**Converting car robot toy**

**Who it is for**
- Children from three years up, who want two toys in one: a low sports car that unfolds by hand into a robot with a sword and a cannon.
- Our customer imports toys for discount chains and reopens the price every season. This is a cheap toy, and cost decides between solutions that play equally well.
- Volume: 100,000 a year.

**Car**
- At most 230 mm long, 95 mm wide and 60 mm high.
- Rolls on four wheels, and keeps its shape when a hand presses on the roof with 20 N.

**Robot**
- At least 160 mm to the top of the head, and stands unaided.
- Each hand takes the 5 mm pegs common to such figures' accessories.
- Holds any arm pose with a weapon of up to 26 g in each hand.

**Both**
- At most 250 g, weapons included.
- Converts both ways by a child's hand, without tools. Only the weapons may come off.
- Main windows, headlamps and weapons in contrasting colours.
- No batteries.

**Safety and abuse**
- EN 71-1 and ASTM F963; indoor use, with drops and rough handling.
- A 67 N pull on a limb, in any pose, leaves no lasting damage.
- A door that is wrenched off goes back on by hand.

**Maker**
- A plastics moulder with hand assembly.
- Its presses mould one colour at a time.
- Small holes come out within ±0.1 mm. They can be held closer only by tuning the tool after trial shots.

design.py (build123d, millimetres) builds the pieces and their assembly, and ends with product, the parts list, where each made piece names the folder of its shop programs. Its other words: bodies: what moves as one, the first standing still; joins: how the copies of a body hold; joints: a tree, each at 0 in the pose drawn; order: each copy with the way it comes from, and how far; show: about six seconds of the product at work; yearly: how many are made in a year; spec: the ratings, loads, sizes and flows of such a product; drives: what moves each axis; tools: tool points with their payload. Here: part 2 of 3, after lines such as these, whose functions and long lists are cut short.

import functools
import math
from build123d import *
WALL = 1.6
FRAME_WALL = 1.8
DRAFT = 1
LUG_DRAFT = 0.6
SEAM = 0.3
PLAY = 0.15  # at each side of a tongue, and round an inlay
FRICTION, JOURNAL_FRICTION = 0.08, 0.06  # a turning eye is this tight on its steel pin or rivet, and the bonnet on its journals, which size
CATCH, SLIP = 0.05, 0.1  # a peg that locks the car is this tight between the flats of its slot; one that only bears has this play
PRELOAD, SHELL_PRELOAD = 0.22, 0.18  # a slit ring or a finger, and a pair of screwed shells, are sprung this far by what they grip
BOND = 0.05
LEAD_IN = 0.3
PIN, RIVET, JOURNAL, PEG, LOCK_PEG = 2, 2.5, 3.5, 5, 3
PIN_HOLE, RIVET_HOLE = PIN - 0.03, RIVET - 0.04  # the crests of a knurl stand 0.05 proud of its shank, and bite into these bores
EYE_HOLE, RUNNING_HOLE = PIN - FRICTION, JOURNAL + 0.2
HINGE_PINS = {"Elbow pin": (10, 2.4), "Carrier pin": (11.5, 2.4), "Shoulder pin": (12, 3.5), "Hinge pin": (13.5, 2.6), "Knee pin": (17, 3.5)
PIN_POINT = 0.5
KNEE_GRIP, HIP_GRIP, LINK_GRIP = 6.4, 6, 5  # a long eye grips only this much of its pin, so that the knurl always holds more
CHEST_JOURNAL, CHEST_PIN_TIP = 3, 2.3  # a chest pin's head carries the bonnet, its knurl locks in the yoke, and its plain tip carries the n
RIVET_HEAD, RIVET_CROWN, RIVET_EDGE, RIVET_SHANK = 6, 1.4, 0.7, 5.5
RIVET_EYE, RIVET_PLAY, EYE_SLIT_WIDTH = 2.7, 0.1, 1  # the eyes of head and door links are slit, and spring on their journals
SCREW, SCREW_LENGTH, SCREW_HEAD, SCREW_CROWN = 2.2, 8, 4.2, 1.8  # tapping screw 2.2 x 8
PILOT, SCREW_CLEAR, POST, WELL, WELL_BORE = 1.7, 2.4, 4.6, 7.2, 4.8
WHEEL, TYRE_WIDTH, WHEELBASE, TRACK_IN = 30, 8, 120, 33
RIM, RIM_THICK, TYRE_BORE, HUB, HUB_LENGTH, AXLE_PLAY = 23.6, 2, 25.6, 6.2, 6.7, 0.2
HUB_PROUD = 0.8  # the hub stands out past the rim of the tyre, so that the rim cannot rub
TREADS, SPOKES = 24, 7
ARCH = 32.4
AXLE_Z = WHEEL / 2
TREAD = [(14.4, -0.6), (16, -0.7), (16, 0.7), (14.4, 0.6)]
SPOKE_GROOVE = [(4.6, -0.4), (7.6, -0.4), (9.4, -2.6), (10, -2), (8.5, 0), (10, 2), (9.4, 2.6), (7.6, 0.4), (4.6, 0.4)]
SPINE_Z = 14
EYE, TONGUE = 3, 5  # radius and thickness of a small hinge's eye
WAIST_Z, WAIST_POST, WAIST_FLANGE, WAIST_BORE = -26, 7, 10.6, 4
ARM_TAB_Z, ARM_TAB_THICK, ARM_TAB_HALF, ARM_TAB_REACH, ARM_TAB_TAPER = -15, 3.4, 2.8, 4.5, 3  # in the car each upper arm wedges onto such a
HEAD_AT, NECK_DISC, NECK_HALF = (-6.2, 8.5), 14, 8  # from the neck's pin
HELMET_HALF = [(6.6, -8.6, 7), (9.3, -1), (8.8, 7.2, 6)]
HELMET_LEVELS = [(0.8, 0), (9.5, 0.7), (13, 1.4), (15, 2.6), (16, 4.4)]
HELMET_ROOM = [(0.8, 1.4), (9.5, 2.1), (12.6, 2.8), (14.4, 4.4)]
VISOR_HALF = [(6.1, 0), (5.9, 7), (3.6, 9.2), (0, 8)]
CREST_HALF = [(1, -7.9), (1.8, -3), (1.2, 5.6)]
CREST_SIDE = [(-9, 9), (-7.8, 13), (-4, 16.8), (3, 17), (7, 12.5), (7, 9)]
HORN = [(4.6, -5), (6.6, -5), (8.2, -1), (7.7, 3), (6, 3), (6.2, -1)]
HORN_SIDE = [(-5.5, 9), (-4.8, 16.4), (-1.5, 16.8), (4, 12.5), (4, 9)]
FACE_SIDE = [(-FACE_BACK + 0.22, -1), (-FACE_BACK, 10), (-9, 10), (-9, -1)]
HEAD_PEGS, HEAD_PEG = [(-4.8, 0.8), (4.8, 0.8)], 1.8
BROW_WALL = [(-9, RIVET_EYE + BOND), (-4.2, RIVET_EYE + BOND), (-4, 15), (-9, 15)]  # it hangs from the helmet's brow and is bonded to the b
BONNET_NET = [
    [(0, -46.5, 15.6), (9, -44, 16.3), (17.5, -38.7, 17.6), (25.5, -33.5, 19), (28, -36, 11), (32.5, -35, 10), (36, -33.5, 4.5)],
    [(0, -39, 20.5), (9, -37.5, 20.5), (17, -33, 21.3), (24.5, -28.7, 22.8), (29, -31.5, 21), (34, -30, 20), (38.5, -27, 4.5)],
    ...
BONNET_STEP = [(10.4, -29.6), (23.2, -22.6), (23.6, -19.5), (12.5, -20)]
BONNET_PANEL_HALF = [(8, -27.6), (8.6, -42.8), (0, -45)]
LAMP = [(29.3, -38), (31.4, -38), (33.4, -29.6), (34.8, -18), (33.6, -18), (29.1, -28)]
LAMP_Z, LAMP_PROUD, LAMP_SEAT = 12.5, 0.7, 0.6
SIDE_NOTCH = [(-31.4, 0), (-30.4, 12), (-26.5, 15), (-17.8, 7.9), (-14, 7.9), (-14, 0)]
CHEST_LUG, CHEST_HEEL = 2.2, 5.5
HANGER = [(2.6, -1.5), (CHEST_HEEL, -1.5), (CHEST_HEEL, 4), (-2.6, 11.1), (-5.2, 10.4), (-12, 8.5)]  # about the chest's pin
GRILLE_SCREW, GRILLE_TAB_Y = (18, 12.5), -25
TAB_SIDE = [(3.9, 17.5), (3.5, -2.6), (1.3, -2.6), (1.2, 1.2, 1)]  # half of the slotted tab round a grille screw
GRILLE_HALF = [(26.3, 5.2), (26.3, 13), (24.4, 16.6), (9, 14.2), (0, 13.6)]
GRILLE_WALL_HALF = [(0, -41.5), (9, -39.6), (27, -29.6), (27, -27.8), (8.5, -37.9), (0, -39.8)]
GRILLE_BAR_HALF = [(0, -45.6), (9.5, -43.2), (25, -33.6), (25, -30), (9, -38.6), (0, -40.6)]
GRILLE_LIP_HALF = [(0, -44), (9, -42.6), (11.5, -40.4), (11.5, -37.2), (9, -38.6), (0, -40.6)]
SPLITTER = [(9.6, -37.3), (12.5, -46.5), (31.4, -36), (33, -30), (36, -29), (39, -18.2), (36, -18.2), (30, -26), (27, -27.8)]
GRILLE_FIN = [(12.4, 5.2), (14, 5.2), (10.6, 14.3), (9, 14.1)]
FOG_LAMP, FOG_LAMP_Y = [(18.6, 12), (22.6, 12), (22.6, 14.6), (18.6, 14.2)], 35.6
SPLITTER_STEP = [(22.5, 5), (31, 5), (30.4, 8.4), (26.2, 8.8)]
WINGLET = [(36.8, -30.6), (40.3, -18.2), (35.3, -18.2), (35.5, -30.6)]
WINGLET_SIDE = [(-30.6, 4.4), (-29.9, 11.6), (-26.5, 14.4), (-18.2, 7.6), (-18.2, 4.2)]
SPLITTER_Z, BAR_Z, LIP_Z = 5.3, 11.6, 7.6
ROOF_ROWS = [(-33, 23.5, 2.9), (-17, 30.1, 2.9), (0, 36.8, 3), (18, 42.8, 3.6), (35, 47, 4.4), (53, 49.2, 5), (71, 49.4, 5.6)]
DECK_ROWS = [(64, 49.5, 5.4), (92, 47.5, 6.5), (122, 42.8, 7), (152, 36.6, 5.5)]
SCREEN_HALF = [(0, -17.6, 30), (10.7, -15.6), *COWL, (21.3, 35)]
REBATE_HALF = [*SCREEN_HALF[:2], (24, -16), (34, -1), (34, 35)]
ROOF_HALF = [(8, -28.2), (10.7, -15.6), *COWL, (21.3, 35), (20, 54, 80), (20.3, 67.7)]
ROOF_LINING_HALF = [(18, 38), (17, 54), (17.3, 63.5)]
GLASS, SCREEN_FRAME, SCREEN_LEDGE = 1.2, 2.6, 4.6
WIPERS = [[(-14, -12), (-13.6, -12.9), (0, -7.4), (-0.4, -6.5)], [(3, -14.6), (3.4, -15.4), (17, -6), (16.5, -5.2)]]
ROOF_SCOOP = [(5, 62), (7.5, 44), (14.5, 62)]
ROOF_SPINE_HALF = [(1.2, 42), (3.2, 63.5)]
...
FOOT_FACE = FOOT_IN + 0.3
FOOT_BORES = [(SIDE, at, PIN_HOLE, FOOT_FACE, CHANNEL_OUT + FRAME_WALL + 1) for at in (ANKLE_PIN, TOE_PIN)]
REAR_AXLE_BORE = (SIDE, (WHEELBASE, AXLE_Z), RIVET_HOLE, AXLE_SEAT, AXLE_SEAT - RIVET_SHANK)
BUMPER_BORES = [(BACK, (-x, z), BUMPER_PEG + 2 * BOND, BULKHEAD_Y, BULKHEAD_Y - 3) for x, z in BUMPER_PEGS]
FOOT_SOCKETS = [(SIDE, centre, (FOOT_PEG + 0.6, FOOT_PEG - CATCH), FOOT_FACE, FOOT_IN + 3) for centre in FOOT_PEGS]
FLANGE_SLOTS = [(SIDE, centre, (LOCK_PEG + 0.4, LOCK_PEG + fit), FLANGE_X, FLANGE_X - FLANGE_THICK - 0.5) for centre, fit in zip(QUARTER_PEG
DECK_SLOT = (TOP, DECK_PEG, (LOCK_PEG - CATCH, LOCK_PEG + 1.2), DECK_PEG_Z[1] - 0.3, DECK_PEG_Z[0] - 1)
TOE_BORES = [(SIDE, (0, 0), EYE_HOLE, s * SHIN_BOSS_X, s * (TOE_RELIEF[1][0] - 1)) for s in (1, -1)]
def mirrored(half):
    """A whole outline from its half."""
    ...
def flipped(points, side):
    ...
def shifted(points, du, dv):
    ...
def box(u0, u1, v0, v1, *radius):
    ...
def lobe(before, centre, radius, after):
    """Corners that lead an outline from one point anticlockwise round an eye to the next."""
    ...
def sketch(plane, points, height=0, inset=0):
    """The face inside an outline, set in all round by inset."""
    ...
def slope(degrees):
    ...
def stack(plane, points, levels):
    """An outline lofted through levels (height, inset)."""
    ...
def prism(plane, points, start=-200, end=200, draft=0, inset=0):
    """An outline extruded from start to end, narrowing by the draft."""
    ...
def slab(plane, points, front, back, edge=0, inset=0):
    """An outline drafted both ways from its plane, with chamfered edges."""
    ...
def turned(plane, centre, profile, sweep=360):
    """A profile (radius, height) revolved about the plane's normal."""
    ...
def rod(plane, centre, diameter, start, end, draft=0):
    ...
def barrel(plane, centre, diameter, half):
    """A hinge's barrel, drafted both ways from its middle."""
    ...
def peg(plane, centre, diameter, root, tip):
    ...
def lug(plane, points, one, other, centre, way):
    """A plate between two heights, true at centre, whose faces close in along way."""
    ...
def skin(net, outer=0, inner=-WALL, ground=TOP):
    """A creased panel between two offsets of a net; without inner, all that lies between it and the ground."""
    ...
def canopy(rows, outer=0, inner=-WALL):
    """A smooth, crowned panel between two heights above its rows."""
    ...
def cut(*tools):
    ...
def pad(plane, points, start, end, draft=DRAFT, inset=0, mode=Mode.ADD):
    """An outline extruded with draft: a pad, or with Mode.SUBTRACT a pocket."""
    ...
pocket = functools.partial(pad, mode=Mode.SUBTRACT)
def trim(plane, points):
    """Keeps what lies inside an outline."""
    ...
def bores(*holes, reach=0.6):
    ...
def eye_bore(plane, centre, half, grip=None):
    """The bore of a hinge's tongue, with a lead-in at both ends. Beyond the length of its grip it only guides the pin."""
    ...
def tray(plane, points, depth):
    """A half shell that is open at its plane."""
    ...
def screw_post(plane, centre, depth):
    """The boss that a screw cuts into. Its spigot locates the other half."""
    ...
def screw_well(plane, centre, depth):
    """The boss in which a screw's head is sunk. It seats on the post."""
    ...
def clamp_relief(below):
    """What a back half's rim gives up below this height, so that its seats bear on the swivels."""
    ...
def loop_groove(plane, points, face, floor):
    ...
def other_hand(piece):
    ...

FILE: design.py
def make_helmet():
    inside = stack(TOP, mirrored(HELMET_HALF), [(z, inset - 0.6) for z, inset in HELMET_ROOM])
    face_room = prism(FRONT, mirrored(VISOR_HALF)) & prism(SIDE, shifted(FACE_SIDE, BOND, 0))
    with BuildPart() as helmet:
        loft([sketch(TOP, mirrored(HELMET_HALF), *level) for level in HELMET_LEVELS], ruled=True)
        add(prism(TOP, mirrored(CREST_HALF), 10, 19, DRAFT) & prism(SIDE, CREST_SIDE))
        for side in (1, -1):
            add(prism(TOP, flipped(HORN, side), 9, 19, DRAFT) & prism(SIDE, HORN_SIDE))
        loft([sketch(TOP, mirrored(HELMET_HALF), *level) for level in HELMET_ROOM], ruled=True, mode=Mode.SUBTRACT)
        cut(prism(FRONT, mirrored(VISOR_HALF), 4.6, 12))
        add((prism(SIDE, BROW_WALL) & inside) - face_room)
        for x, y in HEAD_PEGS:
            add(prism(TOP, flipped(box(3.5, 9, y - 1.2, y + 1.2), math.copysign(1, x)), 15, RIVET_EYE, LUG_DRAFT) & inside)
            add(peg(TOP, (x, y), HEAD_PEG, RIVET_EYE, 0.6))
    return helmet.part


# Bonnet
def bonnet_net():
    return [[*flipped(row[:0:-1], -1), *row] for row in BONNET_NET]


def cowl_notch():
    """The opening in the bonnet that takes the roof's cowl in the car, and the neck in the robot."""
    return prism(TOP, mirrored(ROOF_HALF), CAR_CHEST[1], 40, -LUG_DRAFT, 0.05 - SEAM)


def over_hangers():
    y, z = CAR_CHEST
    return cowl_notch() & prism(SIDE, [(y + 8, z + 1), (y + CHEST_HEEL, z + 1), (y + 2, z + 2.8), (y - 7, z + 9.2), (y - 7, 40), (y + 8, 40)], -20, 20)


def make_bonnet():
    net = bonnet_net()
    hanger = shifted([*lobe(HANGER[-1], (0, 0), EYE, HANGER[0]), *HANGER[1:-1]], *CAR_CHEST)
    tab = shifted(mirrored(TAB_SIDE), *GRILLE_SCREW)
    with BuildPart() as bonnet:
        add(skin(net))
        below, raised, sunk = skin(net, -WALL / 2, None), skin(net, 0.6, -WALL / 2), skin(net, 1, -LAMP_SEAT)
        add(raised & prism(TOP, mirrored(BONNET_PANEL_HALF)))
        for side in (1, -1):
            add(raised & prism(TOP, flipped(BONNET_STEP, side)))
            cut(sunk & prism(TOP, flipped(LAMP, side), LAMP_Z - BOND, 36, -LUG_DRAFT, -PLAY))
            add(below & lug(FRONT, flipped(tab, side), -GRILLE_TAB_Y - WALL, -GRILLE_TAB_Y, GRILLE_SCREW, (0, -1)))
            add(below & rod(TOP, (side * DOOR_ROOT[0], DOOR_ROOT[1]), DOOR_BOSS, DOOR_ROOT_Z, 36, -LUG_DRAFT))
        cut(rod(SIDE, (0, AXLE_Z), ARCH, -50, 50) - prism(TOP, box(-TRACK_IN, TRACK_IN, -50, 50)), prism(SIDE, [(-ARCH / 2 - 0.3, 0), (-ARCH / 2, AXLE_Z), (5, AXLE_Z), (5, 0)]))
        cut(cowl_notch(), prism(TOP, box(-50, 50, -SEAM - 0.05, 5)))
        for side in (1, -1):
            cut(prism(SIDE, SIDE_NOTCH, side * 30, side * 50))
            add(lug(SIDE, hanger, side * CHEST_LUG_IN, side * CHEST_LUG_OUT, CAR_CHEST, (0, -1)) - over_hangers())
            bores((TOP, (side * DOOR_ROOT[0], DOOR_ROOT[1]), RIVET_HOLE, DOOR_ROOT_Z, DOOR_ROOT_Z + RIVET_SHANK))
        bores(*BONNET_BORES)
    return bonnet.part


def make_left_headlamp():
    with BuildPart() as lamp:
        add(skin(bonnet_net(), LAMP_PROUD, BOND - LAMP_SEAT))
        pad(TOP, LAMP, LAMP_Z, 36, draft=-LUG_DRAFT, mode=Mode.INTERSECT)
    return lamp.part


def make_right_headlamp():
    return other_hand(make_left_headlamp())


def make_grille():
    def blade(points, z, thick=1.5):
        return lug(TOP, points, z - thick / 2, z + thick / 2, (0, -38), (0, -1))

    face = FRONT.offset(27)
    with BuildPart() as grille:
        add(prism(TOP, mirrored(GRILLE_WALL_HALF)) & prism(face, mirrored(GRILLE_HALF), 0, 16, DRAFT))
        add(blade(mirrored(GRILLE_BAR_HALF), BAR_Z, 1.3))
        add(blade(mirrored(GRILLE_LIP_HALF), LIP_Z, 1.3))
        for side in (1, -1):
            add(blade(flipped(SPLITTER, side), SPLITTER_Z, 1.6))
            add(prism(FRONT, flipped(GRILLE_FIN, side), 35, 47, LUG_DRAFT) & prism(TOP, flipped([(8, -39), (8.8, -44.2), (12.5, -46.2), (15, -44.8), (15, -35.6)], side)))
            add(prism(FRONT, flipped(SPLITTER_STEP, side), 24, 42, LUG_DRAFT) & prism(TOP, flipped(SPLITTER, side)))
            add(prism(TOP, flipped(WINGLET, side)) & prism(SIDE, WINGLET_SIDE))
            add(prism(FRONT, flipped(FOG_LAMP, side), 30, FOG_LAMP_Y, DRAFT) & prism(TOP, mirrored(GRILLE_BAR_HALF), inset=0.2))
            centre = (side * GRILLE_SCREW[0], GRILLE_SCREW[1])
            add(rod(FRONT, centre, POST, -GRILLE_TAB_Y, 36, -LUG_DRAFT) - prism(TOP, mirrored([(0, -60), (30, -60), (30, -27), (9, -38.7), (0, -40.6)])))
            bores((FRONT, centre, PILOT, -GRILLE_TAB_Y, -GRILLE_TAB_Y + SCREW_LENGTH - 1))
    return grille.part


# Roof, deck and wing
def make_roof():
    y, z = ROOF_PIN
    hinge_y, hinge_z = DECK_PIN
    with BuildPart() as roof:
        add(canopy(ROOF_ROWS, 0, -SCREEN_FRAME))
        for side in (1, -1):
            for peg_y, peg_z in ROOF_PEGS:
                post = box(ROOF_PEG_X[0], ROOF_PEG_X[1], peg_y - ROOF_PEG_WIDTH / 2, peg_y + ROOF_PEG_WIDTH / 2)
                pad(TOP, flipped(post, side), peg_z - ROOF_PEG_THICK / 2, peg_z + 3.6, draft=-LUG_DRAFT)
        trim(TOP, mirrored(ROOF_HALF))
        cut(canopy(ROOF_ROWS, 1, -GLASS - BOND) & prism(TOP, mirrored(REBATE_HALF), inset=-0.1))
        cut(prism(TOP, mirrored(SCREEN_HALF), inset=SCREEN_LEDGE))
        cut(canopy(ROOF_ROWS, -WALL, -5) & prism(TOP, mirrored(ROOF_LINING_HALF)))
        add(canopy(ROOF_ROWS, 0.7, -1) & prism(TOP, mirrored(ROOF_SPINE_HALF)))
        cut(prism(TOP, box(-LUG_IN, LUG_IN, hinge_y - DECK_EYE - 1, 80)))
        for side in (1, -1):
            cut(canopy(ROOF_ROWS, 1, -0.5) & prism(TOP, flipped(ROOF_SCOOP, side)))
            add(lug(SIDE, lobe((y - 3.6, z + 4.4), ROOF_PIN, LINK_EYE, (y + 3.6, z + 5.4)), side * LUG_IN, side * LUG_OUT, ROOF_PIN, (0, -1)))
            add(lug(SIDE, [*lobe((hinge_y - 1.5, hinge_z - 3), DECK_PIN, DECK_EYE, (hinge_y - 5.5, hinge_z - 1.8)), (hinge_y - 5.5, hinge_z - 3)], side * (LUG_IN + 0.05), side * LUG_OUT, DECK_PIN, (0, 1)))
            for centre in ROOF_PEGS:
                outline = shifted(box(-ROOF_PEG_WIDTH / 2, ROOF_PEG_WIDTH / 2, -ROOF_PEG_THICK / 2, ROOF_PEG_THICK / 2), *centre)
                add(stack(SIDE, outline, [(side * (ROOF_PEG_X[0] + 1), 0), (side * (ROOF_PEG_X[1] - LEAD_IN), 0), (side * ROOF_PEG_X[1], LEAD_IN)]))
        bores(*ROOF_BORES)
    return roof.part


def make_windscreen():
    with BuildPart() as screen:
        add(canopy(ROOF_ROWS, 0, -GLASS))
        trim(TOP, mirrored(SCREEN_HALF))
        for wiper in WIPERS:
            add(canopy(ROOF_ROWS, 0.5, -0.5) & prism(TOP, wiper))
    return screen.part


def make_roof_link():
    """Lifts the roof over the stowed head and lays it on the back"""
    with BuildPart() as link:
        add(slab(SIDE, box(-1.3, 1.3, -ROOF_LINK, 0), LINK_HALF - 0.4, LINK_HALF - 0.4))
        for z in (0, -ROOF_LINK):
            add(barrel(SIDE, (0, z), 2 * LINK_EYE, LINK_HALF))
            eye_bore(SIDE, (0, z), LINK_HALF, LINK_GRIP)
    return link.part


def fin_grooves(reach=3):
    """The two grooves under the head of the fin's tab, into which the soft wing snaps"""
    front, rear = FIN_TAB
    groove = box(FIN_NECK / 2, FIN_THICK + 2, WING_Z + 0.05, WING_Z + WING_THICK + 0.05)
    return [prism(BACK, flipped(groove, side), front - 0.5, rear + reach, -LUG_DRAFT) for side in (1, -1)]


def make_deck():
    y, z = DECK_PIN
    front, rear = FIN_TAB
    tab = [(front - 2.4, WING_Z), (front, WING_Z), (front + 0.2, WING_Z + 3.6), (rear - 0.2, WING_Z + 4.2), (rear, WING_Z), (rear + 1.5, WING_Z)]
    fin = [*FIN_RIDGE, *tab, (DECK_HALF[-1][1] - 1, 30), (FIN_RIDGE[0][0], 30)]
    with BuildPart() as deck:
        add(canopy(DECK_ROWS))
        trim(TOP, mirrored(DECK_HALF))
        add((prism(SIDE, fin) & prism(FRONT, mirrored([(FIN_THICK / 2 + 0.3, 30), (FIN_THICK / 2 - 0.05, WING_Z + 2.8), (FIN_NECK / 2 - 0.2, WING_Z + 4.4)]))) - canopy(DECK_ROWS, -WALL / 2, -25))
        cut(*fin_grooves())
        louvres = canopy(DECK_ROWS, 0.7, -0.9)
        for side in (1, -1):
            cut(prism(TOP, flipped(box(LINK_HALF, LUG_OUT + SEAM, 60, y + DECK_EYE + 1), side)))
            centre, (tip, shoulder) = (side * DECK_PEG[0], DECK_PEG[1]), DECK_PEG_Z
            add(rod(TOP, centre, DECK_FOOT, shoulder, shoulder + 4.6, -DRAFT))
            add(peg(TOP, centre, LOCK_PEG, shoulder, tip))
            for k in range(LOUVRES):
                add(louvres & prism(TOP, flipped(shifted(DECK_LOUVRE, 0, k * LOUVRE_PITCH), side)))
        add(lug(SIDE, [*lobe((y + 7, z - 1.9), DECK_PIN, DECK_EYE, (y + 1, z - 2.7)), (y + 7, z - 2.7)], -LINK_HALF + 0.05, LINK_HALF - 0.05, DECK_PIN, (0, 1)))
        bores(*DECK_BORES)
    return deck.part


def make_wing():
    """Moulded soft, so that a knock bends it; snapped onto the fin and bonded."""
    with BuildPart() as wing:
        pad(TOP, mirrored(WING_HALF), WING_Z, WING_Z + WING_THICK, draft=3)
        for side in (1, -1):
            lean = [(WING_PLATE_X - 0.6, 55), (WING_PLATE_X + 1, 55), (WING_PLATE_X + 2.4, 35), (WING_PLATE_X + 0.8, 35)]
            add(prism(SIDE, WING_PLATE) & prism(FRONT, flipped(shifted(lean, -0.7, 0), side)))
        pocket(TOP, box(-FIN_NECK / 2, FIN_NECK / 2, FIN_TAB[0] - BOND, FIN_TAB[1] + BOND), WING_Z, WING_Z + WING_THICK, draft=0)
    return wing.part


# Doors
def arch_lip():
    """The band round the front wheel's arch."""
    ring = turned(SIDE, (0, AXLE_Z), box(ARCH / 2 + 0.1, ARCH / 2 + ARCH_LIP, 37.5, 45))
    return ring & prism(SIDE, [(9, 27), (20, 30), (20, SILL_Z + 4), (9, SILL_Z + 4)])


@functools.cache
def make_left_door():
    x, y, z = BALL_AT
    wide, high = ROOF_PEG_WIDTH / 2 + SEAM, (ROOF_PEG_THICK + PLAY) / 2
    socket = box(-wide, wide, -high, high)
    with BuildPart() as door:
        add(skin(DOOR_NET, 0, -DOOR_WALL))
        cut(prism(TOP, mirrored(ROOF_HALF), inset=-SEAM), prism(TOP, mirrored(DECK_HALF), inset=-SEAM - 0.05))
        cut(rod(SIDE, (0, AXLE_Z), ARCH, 50, 25, DRAFT), prism(SIDE, [(-5, 0), (ARCH / 2 - 0.2, 0), (ARCH / 2 - 0.2, AXLE_Z), (-5, AXLE_Z)]))
        cut(prism(SIDE, box(0, 90, 0, SILL_Z)), prism(SIDE, box(SILL_END, 90, 0, SILL_Z + 4)))
        raised, inside = skin(DOOR_NET, DOOR_RELIEF, -0.5), skin(DOOR_NET, -0.7, None, SIDE)
        add(raised & prism(SIDE, SILL_STRAKE))
        add(raised & arch_lip())
        cut(prism(SIDE, WINDOW, inset=WINDOW_LEDGE))
        for centre in ROOF_PEGS:
            add(inside & prism(SIDE, shifted(box(-3.4, 3.4, -2.6, 3.4), *centre), ROOF_SOCKET_X, 32, -DRAFT))
            cut(stack(SIDE, shifted(socket, *centre), [(ROOF_SOCKET_X, -LEAD_IN), (ROOF_SOCKET_X + LEAD_IN, 0), (32, (32 - ROOF_SOCKET_X) * slope(LUG_DRAFT))]))
        cut(skin(DOOR_NET, 0.6, -1) & prism(SIDE, WINDOW, inset=-PLAY))
        for centre, face in ((ARM_PEG, ARM_STOWED.X + ARM_HALF), *((centre, FLANGE_X) for centre in QUARTER_PEGS)):
            add(inside & rod(SIDE, centre, DOOR_PEG_ROOT, face + PLAY, 42, -DRAFT))
            add(peg(SIDE, centre, LOCK_PEG, face + 0.5, face - DOOR_PEG_REACH))
        cut(skin(DOOR_NET, 0.6, -0.7) & prism(SIDE, QUARTER_LIGHT), skin(DOOR_NET, 0.6, -0.7) & prism(SIDE, DOOR_SCOOP))
        behind = prism(FRONT, [(20, 20), (37.8, 20), (37.8, 29.8), (33, 33.4), (29, 37.6), (20, 37.6)])
        add(prism(SIDE, MIRROR, *MIRROR_X, DRAFT) - behind)
        add(turned(SIDE, (y, z), [(0, x), (BALL_STEM / 2, x), (BALL_STEM / 2, x + BALL_NECK - 1.6), (STALK / 2 - 0.1, x + BALL_NECK), (STALK / 2 + 0.02, 40), (0, 40)]) & behind)
        add((Pos(BALL_AT) * ALONG_X * Solid.make_sphere(BALL / 2)) & rod(SIDE, (y, z), 2 * BALL, x - BALL_TIP, x + BALL))
    return door.part


def make_right_door():
    return other_hand(make_left_door())


def make_left_window():
    with BuildPart() as window:
        add(skin(DOOR_NET, 0.15, BOND - 1))
        trim(SIDE, WINDOW)
    return window.part


def make_right_window():
    return other_hand(make_left_window())


def make_door_link():
    """A cranked arm: its slit eye springs on the rivet, and its slit ring on the door's ball."""
    low, top, half = DOOR_ROOT_Z - RIVET_EYE, DOOR_ROOT_Z, LINK_BAR / 2
    ring = (DOOR_LINK, BALL_AT[2])
    socket = (BALL - PRELOAD) / 2
    mouth = math.sqrt(socket**2 - RING_LIP**2)
    crank = [(1.5, low), (4.4, low), (6.8, 27.2), (DOOR_LINK - 3, ring[1] - 1.6), (DOOR_LINK - 3, ring[1] + 1.6), (4.6, 30.2), (3.1, top), (1.5, top)]
    with BuildPart() as link:
        add(rod(TOP, (0, 0), 2 * EYE, low, top))
        add(slab(SIDE, crank, half - 0.1, half - 0.1, 0.5))
        add(barrel(SIDE, ring, LINK_RING, half))
        add(Pos(0, *ring) * ALONG_X * Solid.make_sphere(socket), mode=Mode.SUBTRACT)
        for side in (1, -1):
            cut(turned(SIDE, ring, [(0, 0), (mouth - 0.3, side * (RING_LIP - 0.4)), (mouth + 0.8, side * (half + 0.2)), (0, side * (half + 0.2))]))
        pocket(SIDE, box(DOOR_LINK, DOOR_LINK + LINK_RING, ring[1] - RING_SLIT / 2, ring[1] + RING_SLIT / 2), -2, 2, draft=0)
        pocket(TOP, box(-EYE_SLIT_WIDTH / 2, EYE_SLIT_WIDTH / 2, -EYE - 1, 0), low, top, draft=0)
        bores(DOOR_LINK_BORE)
    return link.part

# Arms
def make_carrier():
    """The gate that swings an arm and its wheel out from under the car: two eyes at its root, and a fork at its tip"""
    (heel, brow), (low, high) = CARRIER_ROOT_Z, CARRIER_FORK_Z
    half, fork, throat = CARRIER_WEB_HALF - 0.1, CARRIER - CARRIER_FORK, CARRIER - CARRIER_THROAT
    web = [(CARRIER_RELIEF, heel), (CARRIER_NECK, heel), (throat, low), (throat, high), (fork, high), (CARRIER_NECK, brow, CARRIER_FILLET), (CARRIER_RELIEF, brow)]
    with BuildPart() as carrier:
        add(slab(FRONT, web, CARRIER_WEB_HALF, CARRIER_WEB_HALF))
        for z, way in ((heel, 1), (brow, -1)):
            pad(TOP, lobe((CARRIER_NECK, half), (0, 0), EYE, (CARRIER_NECK, -half)), z, z + way * CARRIER_EYE, draft=0)
        for outer, inner in ((low, YAW_TONGUE_Z[0] - PLAY), (high, YAW_TONGUE_Z[1] + PLAY)):
            pad(TOP, box(fork, CARRIER + EYE, -EYE, EYE, EYE), outer, inner, draft=0)
        bores(*CARRIER_BORES)
    return carrier.part


def make_shoulder_peg():
    low, high = YAW_TONGUE_Z
    with BuildPart() as shoulder:
        add(turned(SIDE, (0, 0), [(0, PEG_NECK - 1), (2, PEG_NECK - 1), (PEG_SHANK / 2, PEG_NECK + 0.6), (PEG_SHANK / 2, PEG_END), (0, PEG_END)]))
        trim(FRONT, box(-9, 20, -TONGUE / 2, TONGUE / 2))
        add(slab(TOP, lobe((PEG_NECK + 1, 2.2), (0, 0), EYE, (PEG_NECK + 1, -2.2)), high, -low))
        bores(PEG_BORE)
        eye_bore(TOP.offset((low + high) / 2), (0, 0), YAW_TONGUE / 2, LINK_GRIP)
    return shoulder.part


def block_core(reach=0.6):
    """The shoulder block's stepped bore: it guides the rivet's journal at the head, and grips it at the shoulder."""
    inner, guide, grip = BLOCK_FACE - BLOCK_THICK, JOURNAL / 2 + 0.03, (JOURNAL - FRICTION) / 2
    steps = [(grip, inner - 1), (grip, inner + BLOCK_GRIP), (guide, inner + BLOCK_GRIP + 0.3), (guide, BLOCK_FACE - LEAD_IN), (guide + LEAD_IN, BLOCK_FACE), (guide + LEAD_IN, BLOCK_FACE + reach)]
    return turned(SIDE, (0, 0), [(0, inner - 1), *steps, (0, BLOCK_FACE + reach)])


def make_shoulder_block():
    """The top wall of the lifted arm lands on its inner ledge"""
    inner, ledge = BLOCK_FACE - BLOCK_THICK, LIFT_Z + LIFT_STOP - 0.5
    with BuildPart() as block:
        eye = lobe((BLOCK_EYE - 0.3, RIVET_HEAD / 2 + 0.5), (0, LIFT_Z), BLOCK_EYE, (-BLOCK_EYE, ledge))
        add(slab(FRONT, [(inner, -BLOCK_HALF), (BLOCK_FACE, -BLOCK_HALF), (BLOCK_FACE, RIVET_HEAD / 2 + 0.3), *eye, (inner, ledge - 0.2)], BLOCK_HALF, BLOCK_HALF))
        cut(block_core())
        eye_bore(FRONT, (0, LIFT_Z), BLOCK_HALF)
    return block.part


@functools.cache
def make_left_upper_arm():
    side = [*UPPER_ARM_FRONT, *UPPER_ARM_BACK[:-1], *lobe(UPPER_ARM_FRONT[0], (0, -UPPER_ARM), ELBOW_EYE, UPPER_ARM_BACK[-1])[:0:-1]]
    slot, step = BLOCK_HALF + PLAY, -UPPER_ARM + 6.8
    with BuildPart() as arm:
        add(slab(SIDE, side, ARM_HALF, ARM_HALF, 0.7))
        add(barrel(SIDE, FRONT_AXLE, AXLE_BOSS, ARM_HALF))
        add(rod(BACK, (0, 0), LIFT_BOSS, LIFT_BOSS_Y - 1, LIFT_BOSS_Y))
        for way in (1, -1):
            pocket(SIDE, box(-9, 9, -UPPER_ARM - 9, step), way * ELBOW_TONGUE, way * 6, draft=-15)
        pocket(SIDE, box(-slot, slot, -LIFT_Z - 4.4, BLOCK_EYE + 0.2), ARM_HALF - WALL, -ARM_HALF, draft=-LUG_DRAFT)
        pocket(SIDE, box(-slot - 0.1, slot + 0.1, 0, 6), LIFT_STOP, -ARM_HALF - 1, draft=-LUG_DRAFT)
        taper = (ARM_SOCKET_FLOOR + ARM_HALF) * slope(ARM_TAB_TAPER)
        cut(stack(SIDE, box(-ARM_TAB_HALF, ARM_TAB_HALF, *ARM_SOCKET), [(-ARM_HALF, -LEAD_IN), (LEAD_IN - ARM_HALF, LEAD_IN * slope(ARM_TAB_TAPER)), (ARM_SOCKET_FLOOR, taper)]))
        pocket(SIDE, ARM_PANEL, ARM_HALF, ARM_HALF - 0.5, draft=20)
        seat = AXLE_SEAT - ARM_STOWED.X
        cut(rod(SIDE, FRONT_AXLE, HUB + 0.6, seat, ARM_HALF + 1))
        bores(LIFT_BORE, ARM_SLOT, (SIDE, FRONT_AXLE, RIVET_HOLE, seat, seat - RIVET_SHANK))
        eye_bore(SIDE, (0, -UPPER_ARM), ELBOW_TONGUE)
    return arm.part


def make_right_upper_arm():
    return other_hand(make_left_upper_arm())


def make_forearm():
    """Its end wall is a pair of jaws that snap round the stem of the fist and grip it."""
    slot, wrist = ELBOW_TONGUE + PLAY, WRIST_WALL - FOREARM
    with BuildPart() as forearm:
        add(slab(FRONT, mirrored(FOREARM_HALF), 8, 8))
        trim(SIDE, [*FOREARM_SIDE[:-1], *lobe(FOREARM_SIDE[-1], (0, 0), FOREARM_EYE, (-5.2, -5))])
        for side in (1, -1):
            cut(prism(TOP, flipped([(3.6, -7.4), (6, -5.2), (8, -5.2), (8, -9), (3.6, -9)], side)))
        pocket(FRONT, box(-slot, slot, -6.4, 9), -ELBOW_EYE - 0.5, 9, draft=-LUG_DRAFT)
        pocket(FRONT, box(-slot, slot, 1.6, 9), -ELBOW_EYE, -9, draft=-LUG_DRAFT)
        cut(prism(FRONT, box(-3.2, 3.2, wrist, -8.2, 0.8), 6, -9, -LUG_DRAFT) & prism(SIDE, [(-5.2, -7), (-5.2, -19), (-3.3, wrist - 1), (10, wrist - 1), (10, -7)]))
        for panel in FOREARM_PANELS:
            pocket(FRONT, mirrored(panel), 7.1, 6.4, draft=10)
        pocket(TOP, mirrored([(WRIST_THROAT / 2, 0), (WRIST_THROAT / 2 + 0.03, 2), (WRIST_STEM / 2 + 0.2, 4.6), (WRIST_STEM / 2 + 0.25, 7)]), -FOREARM - 1, wrist + 0.5, draft=0)
        bores(ELBOW_BORE, WRIST_BORE)
    return forearm.part


def grip_core(way, reach=1):
    """Half of the bore for a 5 mm weapon peg: a guide in the outer finger, and a groove that lets the middle fingers flex. Only their tips stand in the peg's way."""
    guide, seat, mouth, slit = FIST_GUIDE / 2, PEG / 2 + 0.02, FIST_SIDE[2][0], FINGER - FINGER_SLIT / 2
    profile = [(0, 0), (seat, 0), (seat, slit - 1), (guide, slit + 0.2), (guide, mouth - LEAD_IN), (guide + LEAD_IN, mouth), (guide + LEAD_IN, mouth + reach), (0, mouth + reach)]
    ramp = [(0, 0), (PEG / 2, 0), (guide + PRELOAD + 0.05, slit + 0.2), (0, slit + 0.2)]
    tips = prism(FRONT, box(-PEG, -0.6, -15, FINGER_ROOT_Z - FINGER_SLIT / 2), 0, way * (slit + 0.1)) - turned(FRONT, (PRELOAD, FIST_BORE_Z), [(r, way * y) for r, y in ramp])
    return turned(FRONT, (0, FIST_BORE_Z), [(r, way * y) for r, y in profile]) - tips + prism(FRONT, box(*KNUCKLE_RELIEF, 0.5), 0, way * (mouth + reach))


def make_fist():
    """The two middle fingers are cut free at their sides and tips, and spring round the peg."""
    with BuildPart() as fist:
        add(slab(SIDE, FIST_SIDE, FIST_HALF, FIST_HALF, 1))
        trim(FRONT, mirrored([(3.4, 1), (3.6, -2.4), (FIST_HALF + 0.5, -4.6), (FIST_HALF + 0.5, -16)]))
        cut(prism(SIDE, [(-0.7, -14.5), (0.7, -14.5), (0, -13.9)]))
        for side in (1, -1):
            pocket(SIDE, box(-0.5, 0.5, -15, -8.6), side * (FIST_HALF + 0.1), side * (FIST_HALF - 0.6), draft=15)
            pocket(SIDE, box(-4.4, 4.4, -6.2, -4.6, 0.6), side * (FIST_HALF + 0.1), side * (FIST_HALF - 1.4), draft=10)
            for y in (-FINGER, FINGER):
                pocket(SIDE, box(y - FINGER_SLIT / 2, y + FINGER_SLIT / 2, -15, FINGER_ROOT_Z), 0, side * (FIST_HALF + 0.1), draft=-LUG_DRAFT)
        pocket(SIDE, box(-FINGER, FINGER, FINGER_ROOT_Z - FINGER_SLIT, FINGER_ROOT_Z), 0, -FIST_HALF - 0.1, draft=-LUG_DRAFT)
        cut(grip_core(1), grip_core(-1))
        stem, head, neck = WRIST_STEM / 2, WRIST_HEAD / 2, WRIST_WALL + RIVET_PLAY
        add(turned(TOP, (0, 0), [(0, -1), (stem, -1), (stem, neck), (head, neck), (head, neck + WALL - LEAD_IN), (head - LEAD_IN, neck + WALL), (0, neck + WALL)]))
        bores(FIST_CORE)
    return fist.part


# Pelvis and legs
def waist_post():
    """The flanged post on which the torso turns; it is whole on the front half"""
    top = WAIST_CORE[3]
    return turned(TOP, (0, 0), [(0, -FRAME_WALL), (WAIST_POST / 2, -FRAME_WALL), (WAIST_POST / 2, top - WALL), (WAIST_FLANGE / 2, top - WALL), (WAIST_FLANGE / 2, top), (0, top)])


def hip_rib(plane, depth):
    """Carries the lower screw's pull across to both hip seats, behind the hips' flanges"""
    near, x = HIP_FLANGE / 2 + SEAM, HIP_X + HIP_FLANGE_X - WALL - SEAM
    outline = mirrored([(x - 0.1, 1), (x, near), (PELVIS_SIDE - 1, near), (PELVIS_SIDE - 1, PELVIS_DEPTH - 1), (APRON_HALF[-1][0], PELVIS_DEPTH - 1), (APRON_HALF[-1][0] - 0.6, depth)])
    way = plane.z_dir.Y
    return lug(TOP, [(u, way * v) for u, v in outline], HIP_Z - HIP_RIB / 2, HIP_Z + HIP_RIB / 2, (0, way * near), (0, -way))


def make_pelvis_front():
    """Its seats are shallower than the hips' posts, so the shells spring on the posts when the screw is home."""
    with BuildPart() as pelvis:
        tray(FRONT, mirrored(PELVIS_HALF), PELVIS_DEPTH)
        apron_side = [(0, 0), (-APRON, 0), (-APRON, -20), (-PELVIS_DEPTH + 0.5, -29), (0, -29)]
        add(prism(FRONT, mirrored(APRON_HALF), PELVIS_DEPTH - 1, APRON, 8) & prism(SIDE, apron_side))
        cut(prism(FRONT, mirrored(APRON_HALF), PELVIS_DEPTH - 2, APRON - WALL, 8, WALL) & prism(SIDE, apron_side, inset=WALL))
        pad(FRONT, mirrored(BUCKLE_HALF), APRON - 0.5, APRON + 0.5, draft=10)
        for k in range(BUCKLE_RIBS):
            z = BUCKLE_HALF[0][1] - 1.5 - k * BUCKLE_PITCH
            pad(FRONT, box(-2, 2, z - 0.8, z + 0.8), APRON + 0.3, APRON + 1, draft=20)
        for side in (1, -1):
            pad(FRONT, flipped(BELT_PLATE, side), PELVIS_DEPTH - 0.5, PELVIS_DEPTH + 0.9, draft=25)
        add(hip_rib(FRONT, PELVIS_DEPTH + 0.6))
        add(waist_post())
        bores(WAIST_CORE)
        cut(rod(SIDE, (SHELL_PRELOAD, HIP_Z), HIP_POST, -HIP_X, HIP_X))
        for centre in PELVIS_SCREWS:
            screw_post(FRONT, centre, APRON - 1)
        cut(prism(SIDE, [(-APRON, -20), (-PELVIS_DEPTH + 0.5, -29), (-APRON - 1, -29)], -4, 4))
    return pelvis.part


def make_pelvis_back():
    with BuildPart() as pelvis:
        tray(BACK, mirrored(PELVIS_HALF), PELVIS_DEPTH)
        add(hip_rib(BACK, PELVIS_DEPTH - 0.8))
        cut(rod(TOP, (0, 0), WAIST_POST + SLIP, -FRAME_WALL - 0.5, 1), rod(SIDE, (0, HIP_Z), HIP_POST, -HIP_X, HIP_X))
        cut(clamp_relief(PELVIS_CLAMP_Z))
        for centre in PELVIS_SCREWS:
            screw_well(BACK, centre, PELVIS_DEPTH - 0.5)
    return pelvis.part


def make_hip_block():
    """A flanged post that the pelvis halves squeeze, with the eye on which the thigh spreads"""
    collar = PELVIS_SIDE + 0.1 - HIP_X
    r, flange = HIP_POST / 2, HIP_FLANGE_X
    with BuildPart() as hip:
        add(barrel(FRONT, (0, 0), HIP_BARREL, HIP_HALF))
        neck = [(0, 0), (r - 0.4, 0), (r - 0.4, collar + 1.6), (HIP_COLLAR / 2, collar + 1), (HIP_COLLAR / 2, collar), (r, collar)]
        add(turned(SIDE, (0, 0), [*neck, (r, flange), (HIP_FLANGE / 2, flange), (HIP_FLANGE / 2, flange - WALL), (0, flange - WALL)]))
        bores(HIP_CORE_BORE)
        eye_bore(FRONT, (0, 0), HIP_HALF, HIP_GRIP)
    return hip.part


@functools.cache
def make_left_thigh():
    slot = HIP_HALF + PLAY
    with BuildPart() as thigh:
        add(slab(SIDE, [*THIGH_SIDE, *lobe(THIGH_SIDE[0], (0, -THIGH), KNEE_EYE, THIGH_SIDE[-1])[2:0:-1]], THIGH_HALF + 0.2, THIGH_HALF + 0.2, 1.4))
        trim(FRONT, mirrored(THIGH_FRONT_HALF))
        pad(FRONT, mirrored(SHIELD_HALF), 7.6, 8.7, draft=25)
        pad(FRONT, mirrored(SHIELD_BOSS_HALF), 8.5, 9.2, draft=25)
        for z in THIGH_RIBS:
            pad(SIDE, box(-2.6, 2.6, z - 0.9, z + 0.9), KNEE_HALF - 0.3, KNEE_HALF + 1.1, draft=10)
        pocket(SIDE, box(-slot, slot, -5.2, 3.8), 3.8, -THIGH_HALF - 1, draft=-LUG_DRAFT)
        pocket(SIDE, box(-slot - 0.05, slot + 0.05, 0, 9), 0.5, -THIGH_HALF - 1, draft=-LUG_DRAFT)
        for *limits, floor in THIGH_POCKETS:
            pocket(SIDE, box(*limits, 1), -THIGH_HALF - 0.5, floor)
        bores(SPREAD_BORE)
        eye_bore(SIDE, (0, -THIGH), KNEE_HALF, KNEE_GRIP)
    return thigh.part


def make_right_thigh():
    return other_hand(make_left_thigh())


def make_shin():
    (y0, z0), (y1, z1) = SHIN_FRONT[1:3]
    cap = [(0, -SHIN_BOSS_X), (SHIN_BOSS / 2 - 1.8, -SHIN_BOSS_X), (SHIN_BOSS / 2, 1 - SHIN_BOSS_X)]
    with BuildPart() as shin:
        add(slab(FRONT, mirrored(SHIN_HALF), 13, 9))
        trim(SIDE, [*SHIN_FRONT[:-1], *lobe(SHIN_FRONT[-1], (0, -SHIN), ANKLE_EYE, SHIN_BACK[0]), *SHIN_BACK[1:]])
        for z in (0, -SHIN):
            add(turned(SIDE, (0, z), [*cap, *((r, -x) for r, x in reversed(cap))]))
        for k in range(KNEE_RIDGES):
            t = (k + 0.6) / (KNEE_RIDGES + 0.2)
            add(rod(SIDE, (y0 + (y1 - y0) * t + 0.6, z0 + (z1 - z0) * t - 0.45), 2.4, -5.6, 5.6))
        room = prism(FRONT, box(-SHIN_IN, SHIN_IN, -60, 20), 5, -13, -LUG_DRAFT) + prism(FRONT, box(-SHIN_IN, SHIN_IN, -60, 20), 5, 12, LUG_DRAFT)
        ribs = [lug(TOP, box(-9, 9, -12, 4.5), z - 0.6, z + 0.6, (0, 0), (0, 1)) for z in SHIN_RIBS]
        cut((room & prism(SIDE, SHIN_ROOM)) - ribs)
        bores(*SHIN_BORES)
    return shin.part


def channel():
    """The slot in a rear quarter that the shin folds into."""
    return prism(TOP, box(CHANNEL_IN - 0.05, CHANNEL_OUT + 0.05, 60, CHANNEL_END), SOLE_Z, 50, -LUG_DRAFT)


def inside_flank():
    """All that lies between a quarter's flank and the middle of the car."""
    return skin([row[2:] for row in FOOT_NET], -WALL / 2, None, SIDE)


def axle_rib_pocket(reach=1):
    """The pocket that cores the rear axle's rib, drawn out through the wheel arch."""
    width, bottom, top = AXLE_RIB_POCKET
    outline = shifted(box(-width / 2, width / 2, bottom, top), WHEELBASE, 0)
    return stack(SIDE, outline, [(CHANNEL_OUT + FRAME_WALL, 0.1), (AXLE_SEAT, 0), (AXLE_SEAT + reach, 0)])


def inner_panels(reach=1):
    """The sunk panels in a quarter's inner face."""
    return [stack(SIDE, panel, [(FOOT_FACE + 0.4, 0.4), (FOOT_FACE - 0.2, 0), (FOOT_FACE - reach, 0)]) for panel in INNER_PANELS]


@functools.cache
def foot():
    """The rear quarter on the car's left, without the pegs that join the two."""
    def wall(x0, x1, y0, y1, bottom=SOLE_Z):
        return prism(TOP, box(x0, x1, y0, y1), bottom, 45, -LUG_DRAFT)

    with BuildPart() as quarter:
        add(skin(FOOT_NET))
        below, raised = skin(FOOT_NET, -WALL / 2, None), skin(FOOT_NET, 0.7, -WALL / 2 - 0.1)
        for y in FENDER_LOUVRES:
            add(raised & prism(TOP, shifted(FENDER_LOUVRE, 0, y)))
        add(raised & prism(TOP, TAIL_LAMP))
        under_arch = shifted(mirrored([(ARCH / 2 + 0.6, 0), (ARCH / 2 - 0.1, AXLE_Z + 1)]), WHEELBASE, 0)
        cut(rod(SIDE, (WHEELBASE, AXLE_Z), ARCH, TRACK_IN, 50), prism(SIDE, under_arch, TRACK_IN, 50))
        cut(prism(SIDE, BUMPER_NOTCH, 33, 50), prism(TOP, box(-9, FOOT_IN, 60, 170)))
        add(below & wall(FOOT_IN + 0.35, FOOT_IN + WALL + 0.15, HEEL_Y + 1, BULKHEAD_Y - 0.5))
        add(below & wall(CHANNEL_IN - FRAME_WALL, CHANNEL_IN, 84, BULKHEAD_Y - 0.5))
        add(below & wall(CHANNEL_OUT, CHANNEL_OUT + FRAME_WALL, 93, BULKHEAD_Y - 0.5))
        add(below & wall(CHANNEL_OUT + 1, AXLE_SEAT - 0.04, WHEELBASE - AXLE_RIB / 2, WHEELBASE + AXLE_RIB / 2, AXLE_Z - 3))
        for y, z in (ANKLE_PIN, TOE_PIN):
            add(below & wall(FOOT_IN + 1.2, CHANNEL_IN - 1, y - PIN_RIB / 2, y + PIN_RIB / 2, z - 3))
        add(below & wall(FOOT_IN + 0.6, CHANNEL_OUT + FRAME_WALL, BULKHEAD_Y - WALL, BULKHEAD_Y - 0.2, 12))
        add(below & wall(CHANNEL_OUT + 0.5, 42, 93, 94.2, 8))
        flank, flange_in = inside_flank(), FLANGE_X - FLANGE_THICK
        add(flank & prism(SIDE, INTAKE, flange_in, 50))
        add(lug(SIDE, FLANGE, flange_in + 0.05, FLANGE_X, FLANGE[0], (0, 1)))
        add(flank & lug(SIDE, [FLANGE[1], (93.6, FLANGE[1][1]), (93.6, 38.8), (87.6, 38.8), FLANGE[2]], flange_in + 0.4, FLANGE_X - 0.2, FLANGE[1], (0, -1)))
        cut(channel(), axle_rib_pocket(), *inner_panels())
        pad(TOP, box(CHANNEL_IN - 1, CHANNEL_OUT + 1, SHIN_REST[0], SHIN_REST[0] + FRAME_WALL), SOLE_Z, SHIN_REST[1], draft=LUG_DRAFT)
        cut(prism(SIDE, [(TOE_PIN[0] + 1.5, SOLE_Z - 0.1), (BULKHEAD_Y + 1, SOLE_Z - 1), (BULKHEAD_Y + 1, 9.5)], -1, 30))
        bores(*FOOT_BORES, REAR_AXLE_BORE, *BUMPER_BORES, *FLANGE_SLOTS, DECK_SLOT)
    return quarter.part


def make_right_foot():
    shell = foot()
    with BuildPart() as quarter:
        add(shell)
        for centre in FOOT_PEGS:
            add(peg(SIDE, centre, FOOT_PEG, FOOT_IN + 1, -FOOT_PEG_LENGTH))
    return quarter.part


def make_left_foot():
    shell = foot()
    with BuildPart() as quarter:
        add(shell)
        bores(*FOOT_SOCKETS)
    return other_hand(quarter.part)


def make_right_bumper():
    tail = FRONT.offset(-BULKHEAD_Y)
    with BuildPart() as bumper:
        pad(tail, BUMPER, 0, -BUMPER_DEPTH)
        trim(TOP, [(-1, 140), (40, 140), (36.4, BULKHEAD_Y + 2.4), (22, BULKHEAD_Y + BUMPER_DEPTH - 0.4), (-1, BULKHEAD_Y + BUMPER_DEPTH + 0.6)])
        for bay in (BUMPER_VENT, *DIFFUSER_BAYS):
            pocket(tail, bay, -BUMPER_DEPTH, -WALL, draft=2)
        add(lug(TOP, BUMPER_WRAP, 7.7, 15.9, (0, BULKHEAD_Y), (0, 1)))
        for centre in BUMPER_PEGS:
            add(peg(tail, centre, BUMPER_PEG, 0, 2.6))
    return bumper.part


def make_left_bumper():
    return other_hand(make_right_bumper())


def make_toe():
    with BuildPart() as toe:
        add(slab(TOP, mirrored(TOE_HALF), TOE_EYE, TOE_EYE, 0.8))
        trim(SIDE, TOE_SIDE)
        add(rod(SIDE, (0, 0), 2 * TOE_EYE + 0.2, -SHIN_BOSS_X, SHIN_BOSS_X))
        for side in (1, -1):
            pad(TOP, flipped(TOE_RIDGE, side), TOE_EYE - 0.3, TOE_EYE + 0.5, draft=0)
        cut(prism(TOP, mirrored([(5, 4.6), (5.5, 13), (4.6, 21), (3, 22), (2, 27.4)]), -TOE_EYE - 0.5, 3, DRAFT) & prism(SIDE, shifted(TOE_SIDE, 0, -FRAME_WALL)))
        pocket(TOP, TOE_RELIEF, -TOE_EYE - 0.5, TOE_EYE - FRAME_WALL)
        bores(*TOE_BORES)
    return toe.part


# Wheels
def make_tyre():
    """A hard tyre, moulded in one with its hub."""
    r, floor, taper = WHEEL / 2, TYRE_WIDTH - RIM_THICK, TYRE_WIDTH / 2 * slope(DRAFT)
    bore = RUNNING_HOLE / 2
    section = [
        (bore, -HUB_PROUD), (HUB / 2 - 0.1, -HUB_PROUD), (HUB / 2, floor - WALL), (TYRE_BORE / 2 - 0.1, floor - WALL), (TYRE_BORE / 2, 0), (r - 0.7, 0), (r - taper, 0.7),
        (r, TYRE_WIDTH / 2), (r - taper, TYRE_WIDTH - 1), (r - 1, TYRE_WIDTH), (RIM / 2 + LEAD_IN, TYRE_WIDTH), (RIM / 2, TYRE_WIDTH - LEAD_IN), (RIM / 2, floor),
        (HUB / 2, floor), (HUB / 2, HUB_LENGTH), (bore + LEAD_IN, HUB_LENGTH), (bore, HUB_LENGTH - LEAD_IN),
    ]
    with BuildPart() as tyre:
        revolve(sketch(Plane.XZ, section), Axis.Z)
        notches = [prism(TOP, TREAD, TYRE_WIDTH, TYRE_WIDTH - 2.8), Rot(Z=180 / TREADS) * prism(TOP, TREAD, 0, 2.8)]
        with PolarLocations(0, TREADS):
            add(notches, mode=Mode.SUBTRACT)
    return tyre.part


def make_wheel_face():
    r, hole = RIM / 2 - PLAY, HUB / 2 + 0.2
    with BuildPart() as face:
        revolve(sketch(Plane.XZ, [(hole, 0), (r - LEAD_IN, 0), (r, LEAD_IN), (r, RIM_THICK), (r - 0.9, RIM_THICK), (r - 1.2, RIM_THICK - 0.3), (hole + 0.4, RIM_THICK - 0.3), (hole, RIM_THICK - 0.7)]), Axis.Z)
        groove = prism(TOP, SPOKE_GROOVE, RIM_THICK, RIM_THICK - 0.8)
        with PolarLocations(0, SPOKES):
            add(groove, mode=Mode.SUBTRACT)
    return face.part


# Sword
def make_hilt():
    with BuildPart() as hilt:
        add(slab(TOP, mirrored(HILT_HALF), HILT_THICK, HILT_THICK, 0.6))
        add(peg(FRONT, (0, 0), PEG, -HILT_HALF[0][1] - 0.5, -POMMEL_Y))
        for way in (1, -1):
            cut(prism(TOP, box(-4, 4, POMMEL_Y - 1, 25), way * 2.2, way * 4))
            pad(TOP, mirrored(HILT_ARROW_HALF), way * 0.5, way * 1.9, draft=10)
            pad(BACK, [(x, way * z) for x, z in mirrored(HILT_RIDGE_HALF)], *HILT_RIDGE_Y, draft=0)
            pad(TOP, mirrored(HILT_SHIELD_HALF), way * 0.5, way * 2.2, draft=10)
            for side in (1, -1):
                pad(TOP, flipped(HILT_GUARD, side), way * 0.5, way * 1.9, draft=10)
            for loop, top in zip(HILT_LOOPS, (2.2, 1.9)):
                loop_groove(TOP, mirrored(loop), way * 2.5, way * (top - GROOVE_DEPTH))
        pad(TOP, mirrored(SWORD_TANG_HALF), SWORD_LAP, -BLADE_THICK, draft=0)
        for centre in BLADE_STUDS:
            add(peg(TOP, centre, STUD, SWORD_LAP, BLADE_THICK - 0.3))
    return hilt.part


def make_blade():
    with BuildPart() as blade:
        add(slab(TOP, mirrored(BLADE_HALF), BLADE_THICK, BLADE_THICK, 1.2))
        loop_groove(TOP, mirrored(BLADE_LOOP_HALF), BLADE_THICK, BLADE_THICK - GROOVE_DEPTH)
        for side in (1, -1):
            pocket(TOP, flipped(BLADE_GROOVE, side), BLADE_THICK, BLADE_THICK - GROOVE_DEPTH, draft=0)
        pocket(TOP, mirrored(SWORD_TANG_HALF), SWORD_LAP, -BLADE_THICK, draft=0, inset=-0.1)
        bores(*((TOP, centre, STUD + 2 * BOND, BLADE_THICK, -BLADE_THICK) for centre in BLADE_STUDS))
    return blade.part

# Cannon
def cannon_half(side):
    """One half of the cannon's shell. The inner one, at x < 0, carries the whole grip, and the outer one closes round its collar."""
    with BuildPart() as half:
        add(slab(SIDE, CANNON_SIDE, CANNON_HALF, CANNON_HALF, 0.8))
        add(slab(SIDE, TOWER, TOWER_HALF, TOWER_HALF, 0.8))
        add(slab(SIDE, SIGHT_PLUG, SIGHT_HALF - WALL - 0.1, SIGHT_HALF - WALL - 0.1))
        add(peg(TOP, (0, SCOPE_KNOB_Y), SCOPE_KNOB, TOWER[2][1] - 1, TOWER[2][1] + 3))
        trim(TOP, box(0, 20, -60, 60))
        add(turned(AHEAD, (BORE_Z, 0), SHROUD, 180))
        add(turned(AHEAD, (SCOPE_Z, 0), SCOPE, 180))
        add(peg(SIDE, (SCOPE_KNOB_Y, SCOPE_Z - 2), SCOPE_KNOB - 0.6, TOWER_HALF - 0.5, TOWER_HALF + 2.4))
        for plate in CANNON_PLATES:
            pad(SIDE, plate, CANNON_HALF - 0.5, CANNON_HALF + 1.2, draft=5)
        for k in range(KNOB_FLUTES):
            turn = math.tau * k / KNOB_FLUTES
            cut(rod(SIDE, (SCOPE_KNOB_Y + (SCOPE_KNOB - 0.5) / 2 * math.cos(turn), SCOPE_Z - 2 + (SCOPE_KNOB - 0.5) / 2 * math.sin(turn)), FLUTE, TOWER_HALF + 0.6, TOWER_HALF + 3))
        for k in range(COOLING_FINS):
            pad(SIDE, shifted(COOLING_FIN, -k * COOLING_PITCH, 0), CANNON_HALF - 0.5, CANNON_HALF + 0.9, draft=5)
        pad(SIDE, SHROUD_RIB, SHROUD[3][0] - 0.5, SHROUD[3][0] + 0.6, draft=10)
        pad(SIDE, CANNON_RAIL, CANNON_HALF - 0.5, CANNON_HALF + 0.9, draft=5)
        pocket(SIDE, CANNON_RAIL, CANNON_HALF + 0.9, CANNON_HALF, draft=5, inset=1.3)
        pocket(SIDE, CANNON_SIDE, 0, CANNON_HALF - WALL, inset=WALL)
        pocket(SIDE, TOWER, 0, TOWER_HALF - WALL, inset=WALL)
        pocket(SIDE, SIGHT_PLUG, 0, SIGHT_HALF - 2 * WALL, inset=1.4)
        cut(turned(AHEAD, (BORE_Z, 0), SHROUD_ROOM, 180), turned(AHEAD, (SCOPE_Z, 0), SCOPE_ROOM, 180))
        cut(rod(AHEAD, (BORE_Z, 0), BARREL_FLANGE + 2 * PLAY, BARRELS_Y - BOND, BARRELS_Y + WALL + BOND) & prism(TOP, box(-1, FLANGE_FLATS / 2 + BOND, 0, 40)))
        for row in range(-2, 3):
            for k in range(2):
                cut(rod(SIDE, (6 + (k + row % 2 / 2) * VENT_PITCH, BORE_Z + row * 2.9), VENT, 0, 12))
        for centre, depth in zip(CANNON_SCREWS, (CANNON_HALF - 0.5, CANNON_HALF - 0.5, 10.2)):
            (screw_well if side > 0 else screw_post)(SIDE, centre, depth)
        for y in (-15.6, -6.2):
            pad(SIDE, box(y, y + 1.2, BORE_Z - 3.3, BORE_Z + 3.3), CANNON_HALF - 0.5, CANNON_HALF + 0.8, draft=0)
        if side > 0:
            cut(rod(TOP, (0, 0), GRIP_COLLAR + 0.2, GRIP_SEAT, GRIP_ROOT + 1))
        else:
            add(rod(TOP, (0, 0), GRIP_COLLAR, GRIP_SEAT, GRIP_ROOT))
            add(peg(TOP, (0, 0), PEG, GRIP_SEAT, GRIP_END))
    return half.part if side > 0 else other_hand(half.part)


def make_cannon_outer_half():
    return cannon_half(1)


def make_cannon_inner_half():
    return cannon_half(-1)


def make_drum():
    with BuildPart() as drum:
        add(turned(AHEAD, (0, 0), DRUM, 180))
        cut(turned(AHEAD, (0, 0), DRUM_ROOM, 180))
    return drum.part


def sight_room():
    """The hollow by which the sight sits on its plug, carried out through its open rear."""
    half = SIGHT_HALF - WALL
    return prism(BACK, box(-half, half, SIGHT_PLUG[0][1] - 0.1, SIGHT_PLUG[3][1] + 0.1), SIGHT_SIDE[0][0] - 0.5, SIGHT_PLUG[1][0] + WALL, LUG_DRAFT)


def make_sight():
    with BuildPart() as sight:
        add(slab(SIDE, SIGHT_SIDE, SIGHT_HALF, SIGHT_HALF, 0.6))
        cut(sight_room())
        for side in (1, -1):
            for z in SIGHT_SLOTS:
                pocket(SIDE, box(6, 12, z - 1, z + 1), side * SIGHT_HALF, side * (SIGHT_HALF - 0.7), draft=10)
    return sight.part


def cluster(grow=0, start=0, end=BARRELS_LENGTH):
    """The six barrels round their core, as one tapering body."""
    less = 2 * (start * slope(BARREL_DRAFT) - grow)
    tubes = [Rot(Z=360 / BARRELS * (k + 0.5)) * rod(TOP, (BARREL_CIRCLE / 2, 0), BARREL - less, start, end, BARREL_DRAFT) for k in range(BARRELS)]
    return rod(TOP, (0, 0), BARREL_CORE - less, start, end, BARREL_DRAFT) + tubes


def make_barrels():
    with BuildPart() as barrels:
        add(cluster())
        add(rod(TOP, (0, 0), BARREL_FLANGE, 0, WALL) & prism(TOP, box(-FLANGE_FLATS / 2, FLANGE_FLATS / 2, -20, 20)))
        cut(cluster(-BARREL_WALL, 0, BARRELS_LENGTH - WALL), rod(TOP, (0, 0), MUZZLE_BORE, BARRELS_LENGTH - 3, BARRELS_LENGTH + 1))
    return barrels.part


def make_barrel_band():
    r, top = SLEEVE / 2, BAND_AT + BAND_LENGTH
    with BuildPart() as band:
        revolve(sketch(Plane.XZ, [(0, BAND_AT), (r, BAND_AT), (r - 0.1, top - 0.7), (r - 0.7, top), (0, top)]), Axis.Z)
        cut(cluster(BOND))
    return band.part


def make_muzzle():
    r, top = SLEEVE / 2 + 0.2, MUZZLE_AT + MUZZLE_LENGTH
    with BuildPart() as muzzle:
        revolve(sketch(Plane.XZ, [(0, MUZZLE_AT), (r - 0.8, MUZZLE_AT), (r, MUZZLE_AT + 0.8), (r, top - 1.6), (r - 1.2, top - 0.4), (0, top + 0.6)]), Axis.Z)
        for blade in (FORESIGHT, BAYONET_LUG):
            add(slab(SIDE, shifted(blade, 0, MUZZLE_AT), 1.6, 1.6, 0.5))
        vents = [rod(SIDE, (row * 2.8, MUZZLE_AT + 2.6 + (k + row % 2 / 2) * VENT_PITCH), VENT, -15, 15) for row in range(-3, 4) for k in range(3)]
        floor = rod(TOP, (0, 0), 2 * (r - 1.1), 0, 99)
        cut(*(vent - floor for vent in vents), cluster(BOND))
    return muzzle.part


# Steel parts. Their knurls are drawn plain
def shouldered_pin(journal):
    """Head, plain journal and knurled shank; the origin lies on the shoulder."""
    r, rim, tip = RIVET / 2, RIVET_HEAD / 2, -RIVET_SHANK
    with BuildPart() as pin:
        with BuildSketch(Plane.XZ):
            with BuildLine():
                shank = [(0, tip), (r - LEAD_IN, tip), (r, tip + LEAD_IN), (r, 0), (JOURNAL / 2, 0), (JOURNAL / 2, journal)]
                Polyline((0, journal + RIVET_CROWN), *shank, (rim, journal), (rim, journal + RIVET_EDGE))
                TangentArc((0, journal + RIVET_CROWN), (rim, journal + RIVET_EDGE), tangent=(1, 0))
            make_face()
        revolve(axis=Axis.Z)
    return pin.part


def make_axle_pin():
    return shouldered_pin(JOURNALS["Axle pin"])


def make_pivot_rivet():
    return shouldered_pin(JOURNALS["Pivot rivet"])


def make_shoulder_rivet():
    return shouldered_pin(JOURNALS["Shoulder rivet"])


def hinge_pin_profile(length):
    """From the pointed end to the knurled one, which is the origin."""
    r = PIN / 2
    return [(0, -length), (r - LEAD_IN, -length), (r, PIN_POINT - length), (r, -0.1), (r - 0.1, 0), (0, 0)]


def chest_pin_profile():
    """From the tip to the head; the origin lies on the shoulder, which seats on the yoke."""
    r, head, top = CHEST_JOURNAL / 2, hinge_pin_profile(CHEEK_FACE - NECK_HALF + CHEST_PIN_TIP)[:3], CHEST_LUG_OUT - CHEEK_FACE
    return [*head, (PIN / 2, 0), (r - 0.15, 0), (r, 0.2), (r, top - 0.1), (r - 0.1, top), (0, top)]


def plain_pin(profile):
    with BuildPart() as pin:
        revolve(sketch(Plane.XZ, profile), Axis.Z)
    return pin.part


def make_carrier_pin():
    return plain_pin(hinge_pin_profile(HINGE_PINS["Carrier pin"][0]))


def make_elbow_pin():
    return plain_pin(hinge_pin_profile(HINGE_PINS["Elbow pin"][0]))


def make_shoulder_pin():
    return plain_pin(hinge_pin_profile(HINGE_PINS["Shoulder pin"][0]))


def make_hinge_pin():
    return plain_pin(hinge_pin_profile(HINGE_PINS["Hinge pin"][0]))


def make_knee_pin():
    return plain_pin(hinge_pin_profile(HINGE_PINS["Knee pin"][0]))


def make_bracket_pin():
    return plain_pin(hinge_pin_profile(HINGE_PINS["Bracket pin"][0]))


def make_foot_pin():
    return plain_pin(hinge_pin_profile(HINGE_PINS["Foot pin"][0]))


def make_chest_pin():
    return plain_pin(chest_pin_profile())


def make_screw():
    r, rim = SCREW / 2, SCREW_HEAD / 2
    with BuildPart() as screw:
        revolve(sketch(Plane.XZ, [(0, -SCREW_LENGTH), (0.2, -SCREW_LENGTH), (r, 1.8 - SCREW_LENGTH), (r, 0), (rim, 0), (rim, 1.1), (1.4, SCREW_CROWN), (0, SCREW_CROWN)]), Axis.Z)
        with Locations((0, 0, SCREW_CROWN)):
            for turn in (0, 90):
                Box(2.2, 0.5, 2, rotation=(0, 0, turn), mode=Mode.SUBTRACT)
    return screw.part


# Joints: name: (on, moves, place and axis in the frame of "on", where "moves" sits at the angle 0)
X, Y, Z = Vector(1, 0, 0), Vector(0, 1, 0), Vector(0, 0, 1)
HANDS = {"left": 1, "right": -1}
FACE_DOWN = Pos(0, -SPINE_Z, 0) * Rot(X=-90)
FACE_UP = Plane((0, 0, 0), -X, -Y).location
HOME = Location()
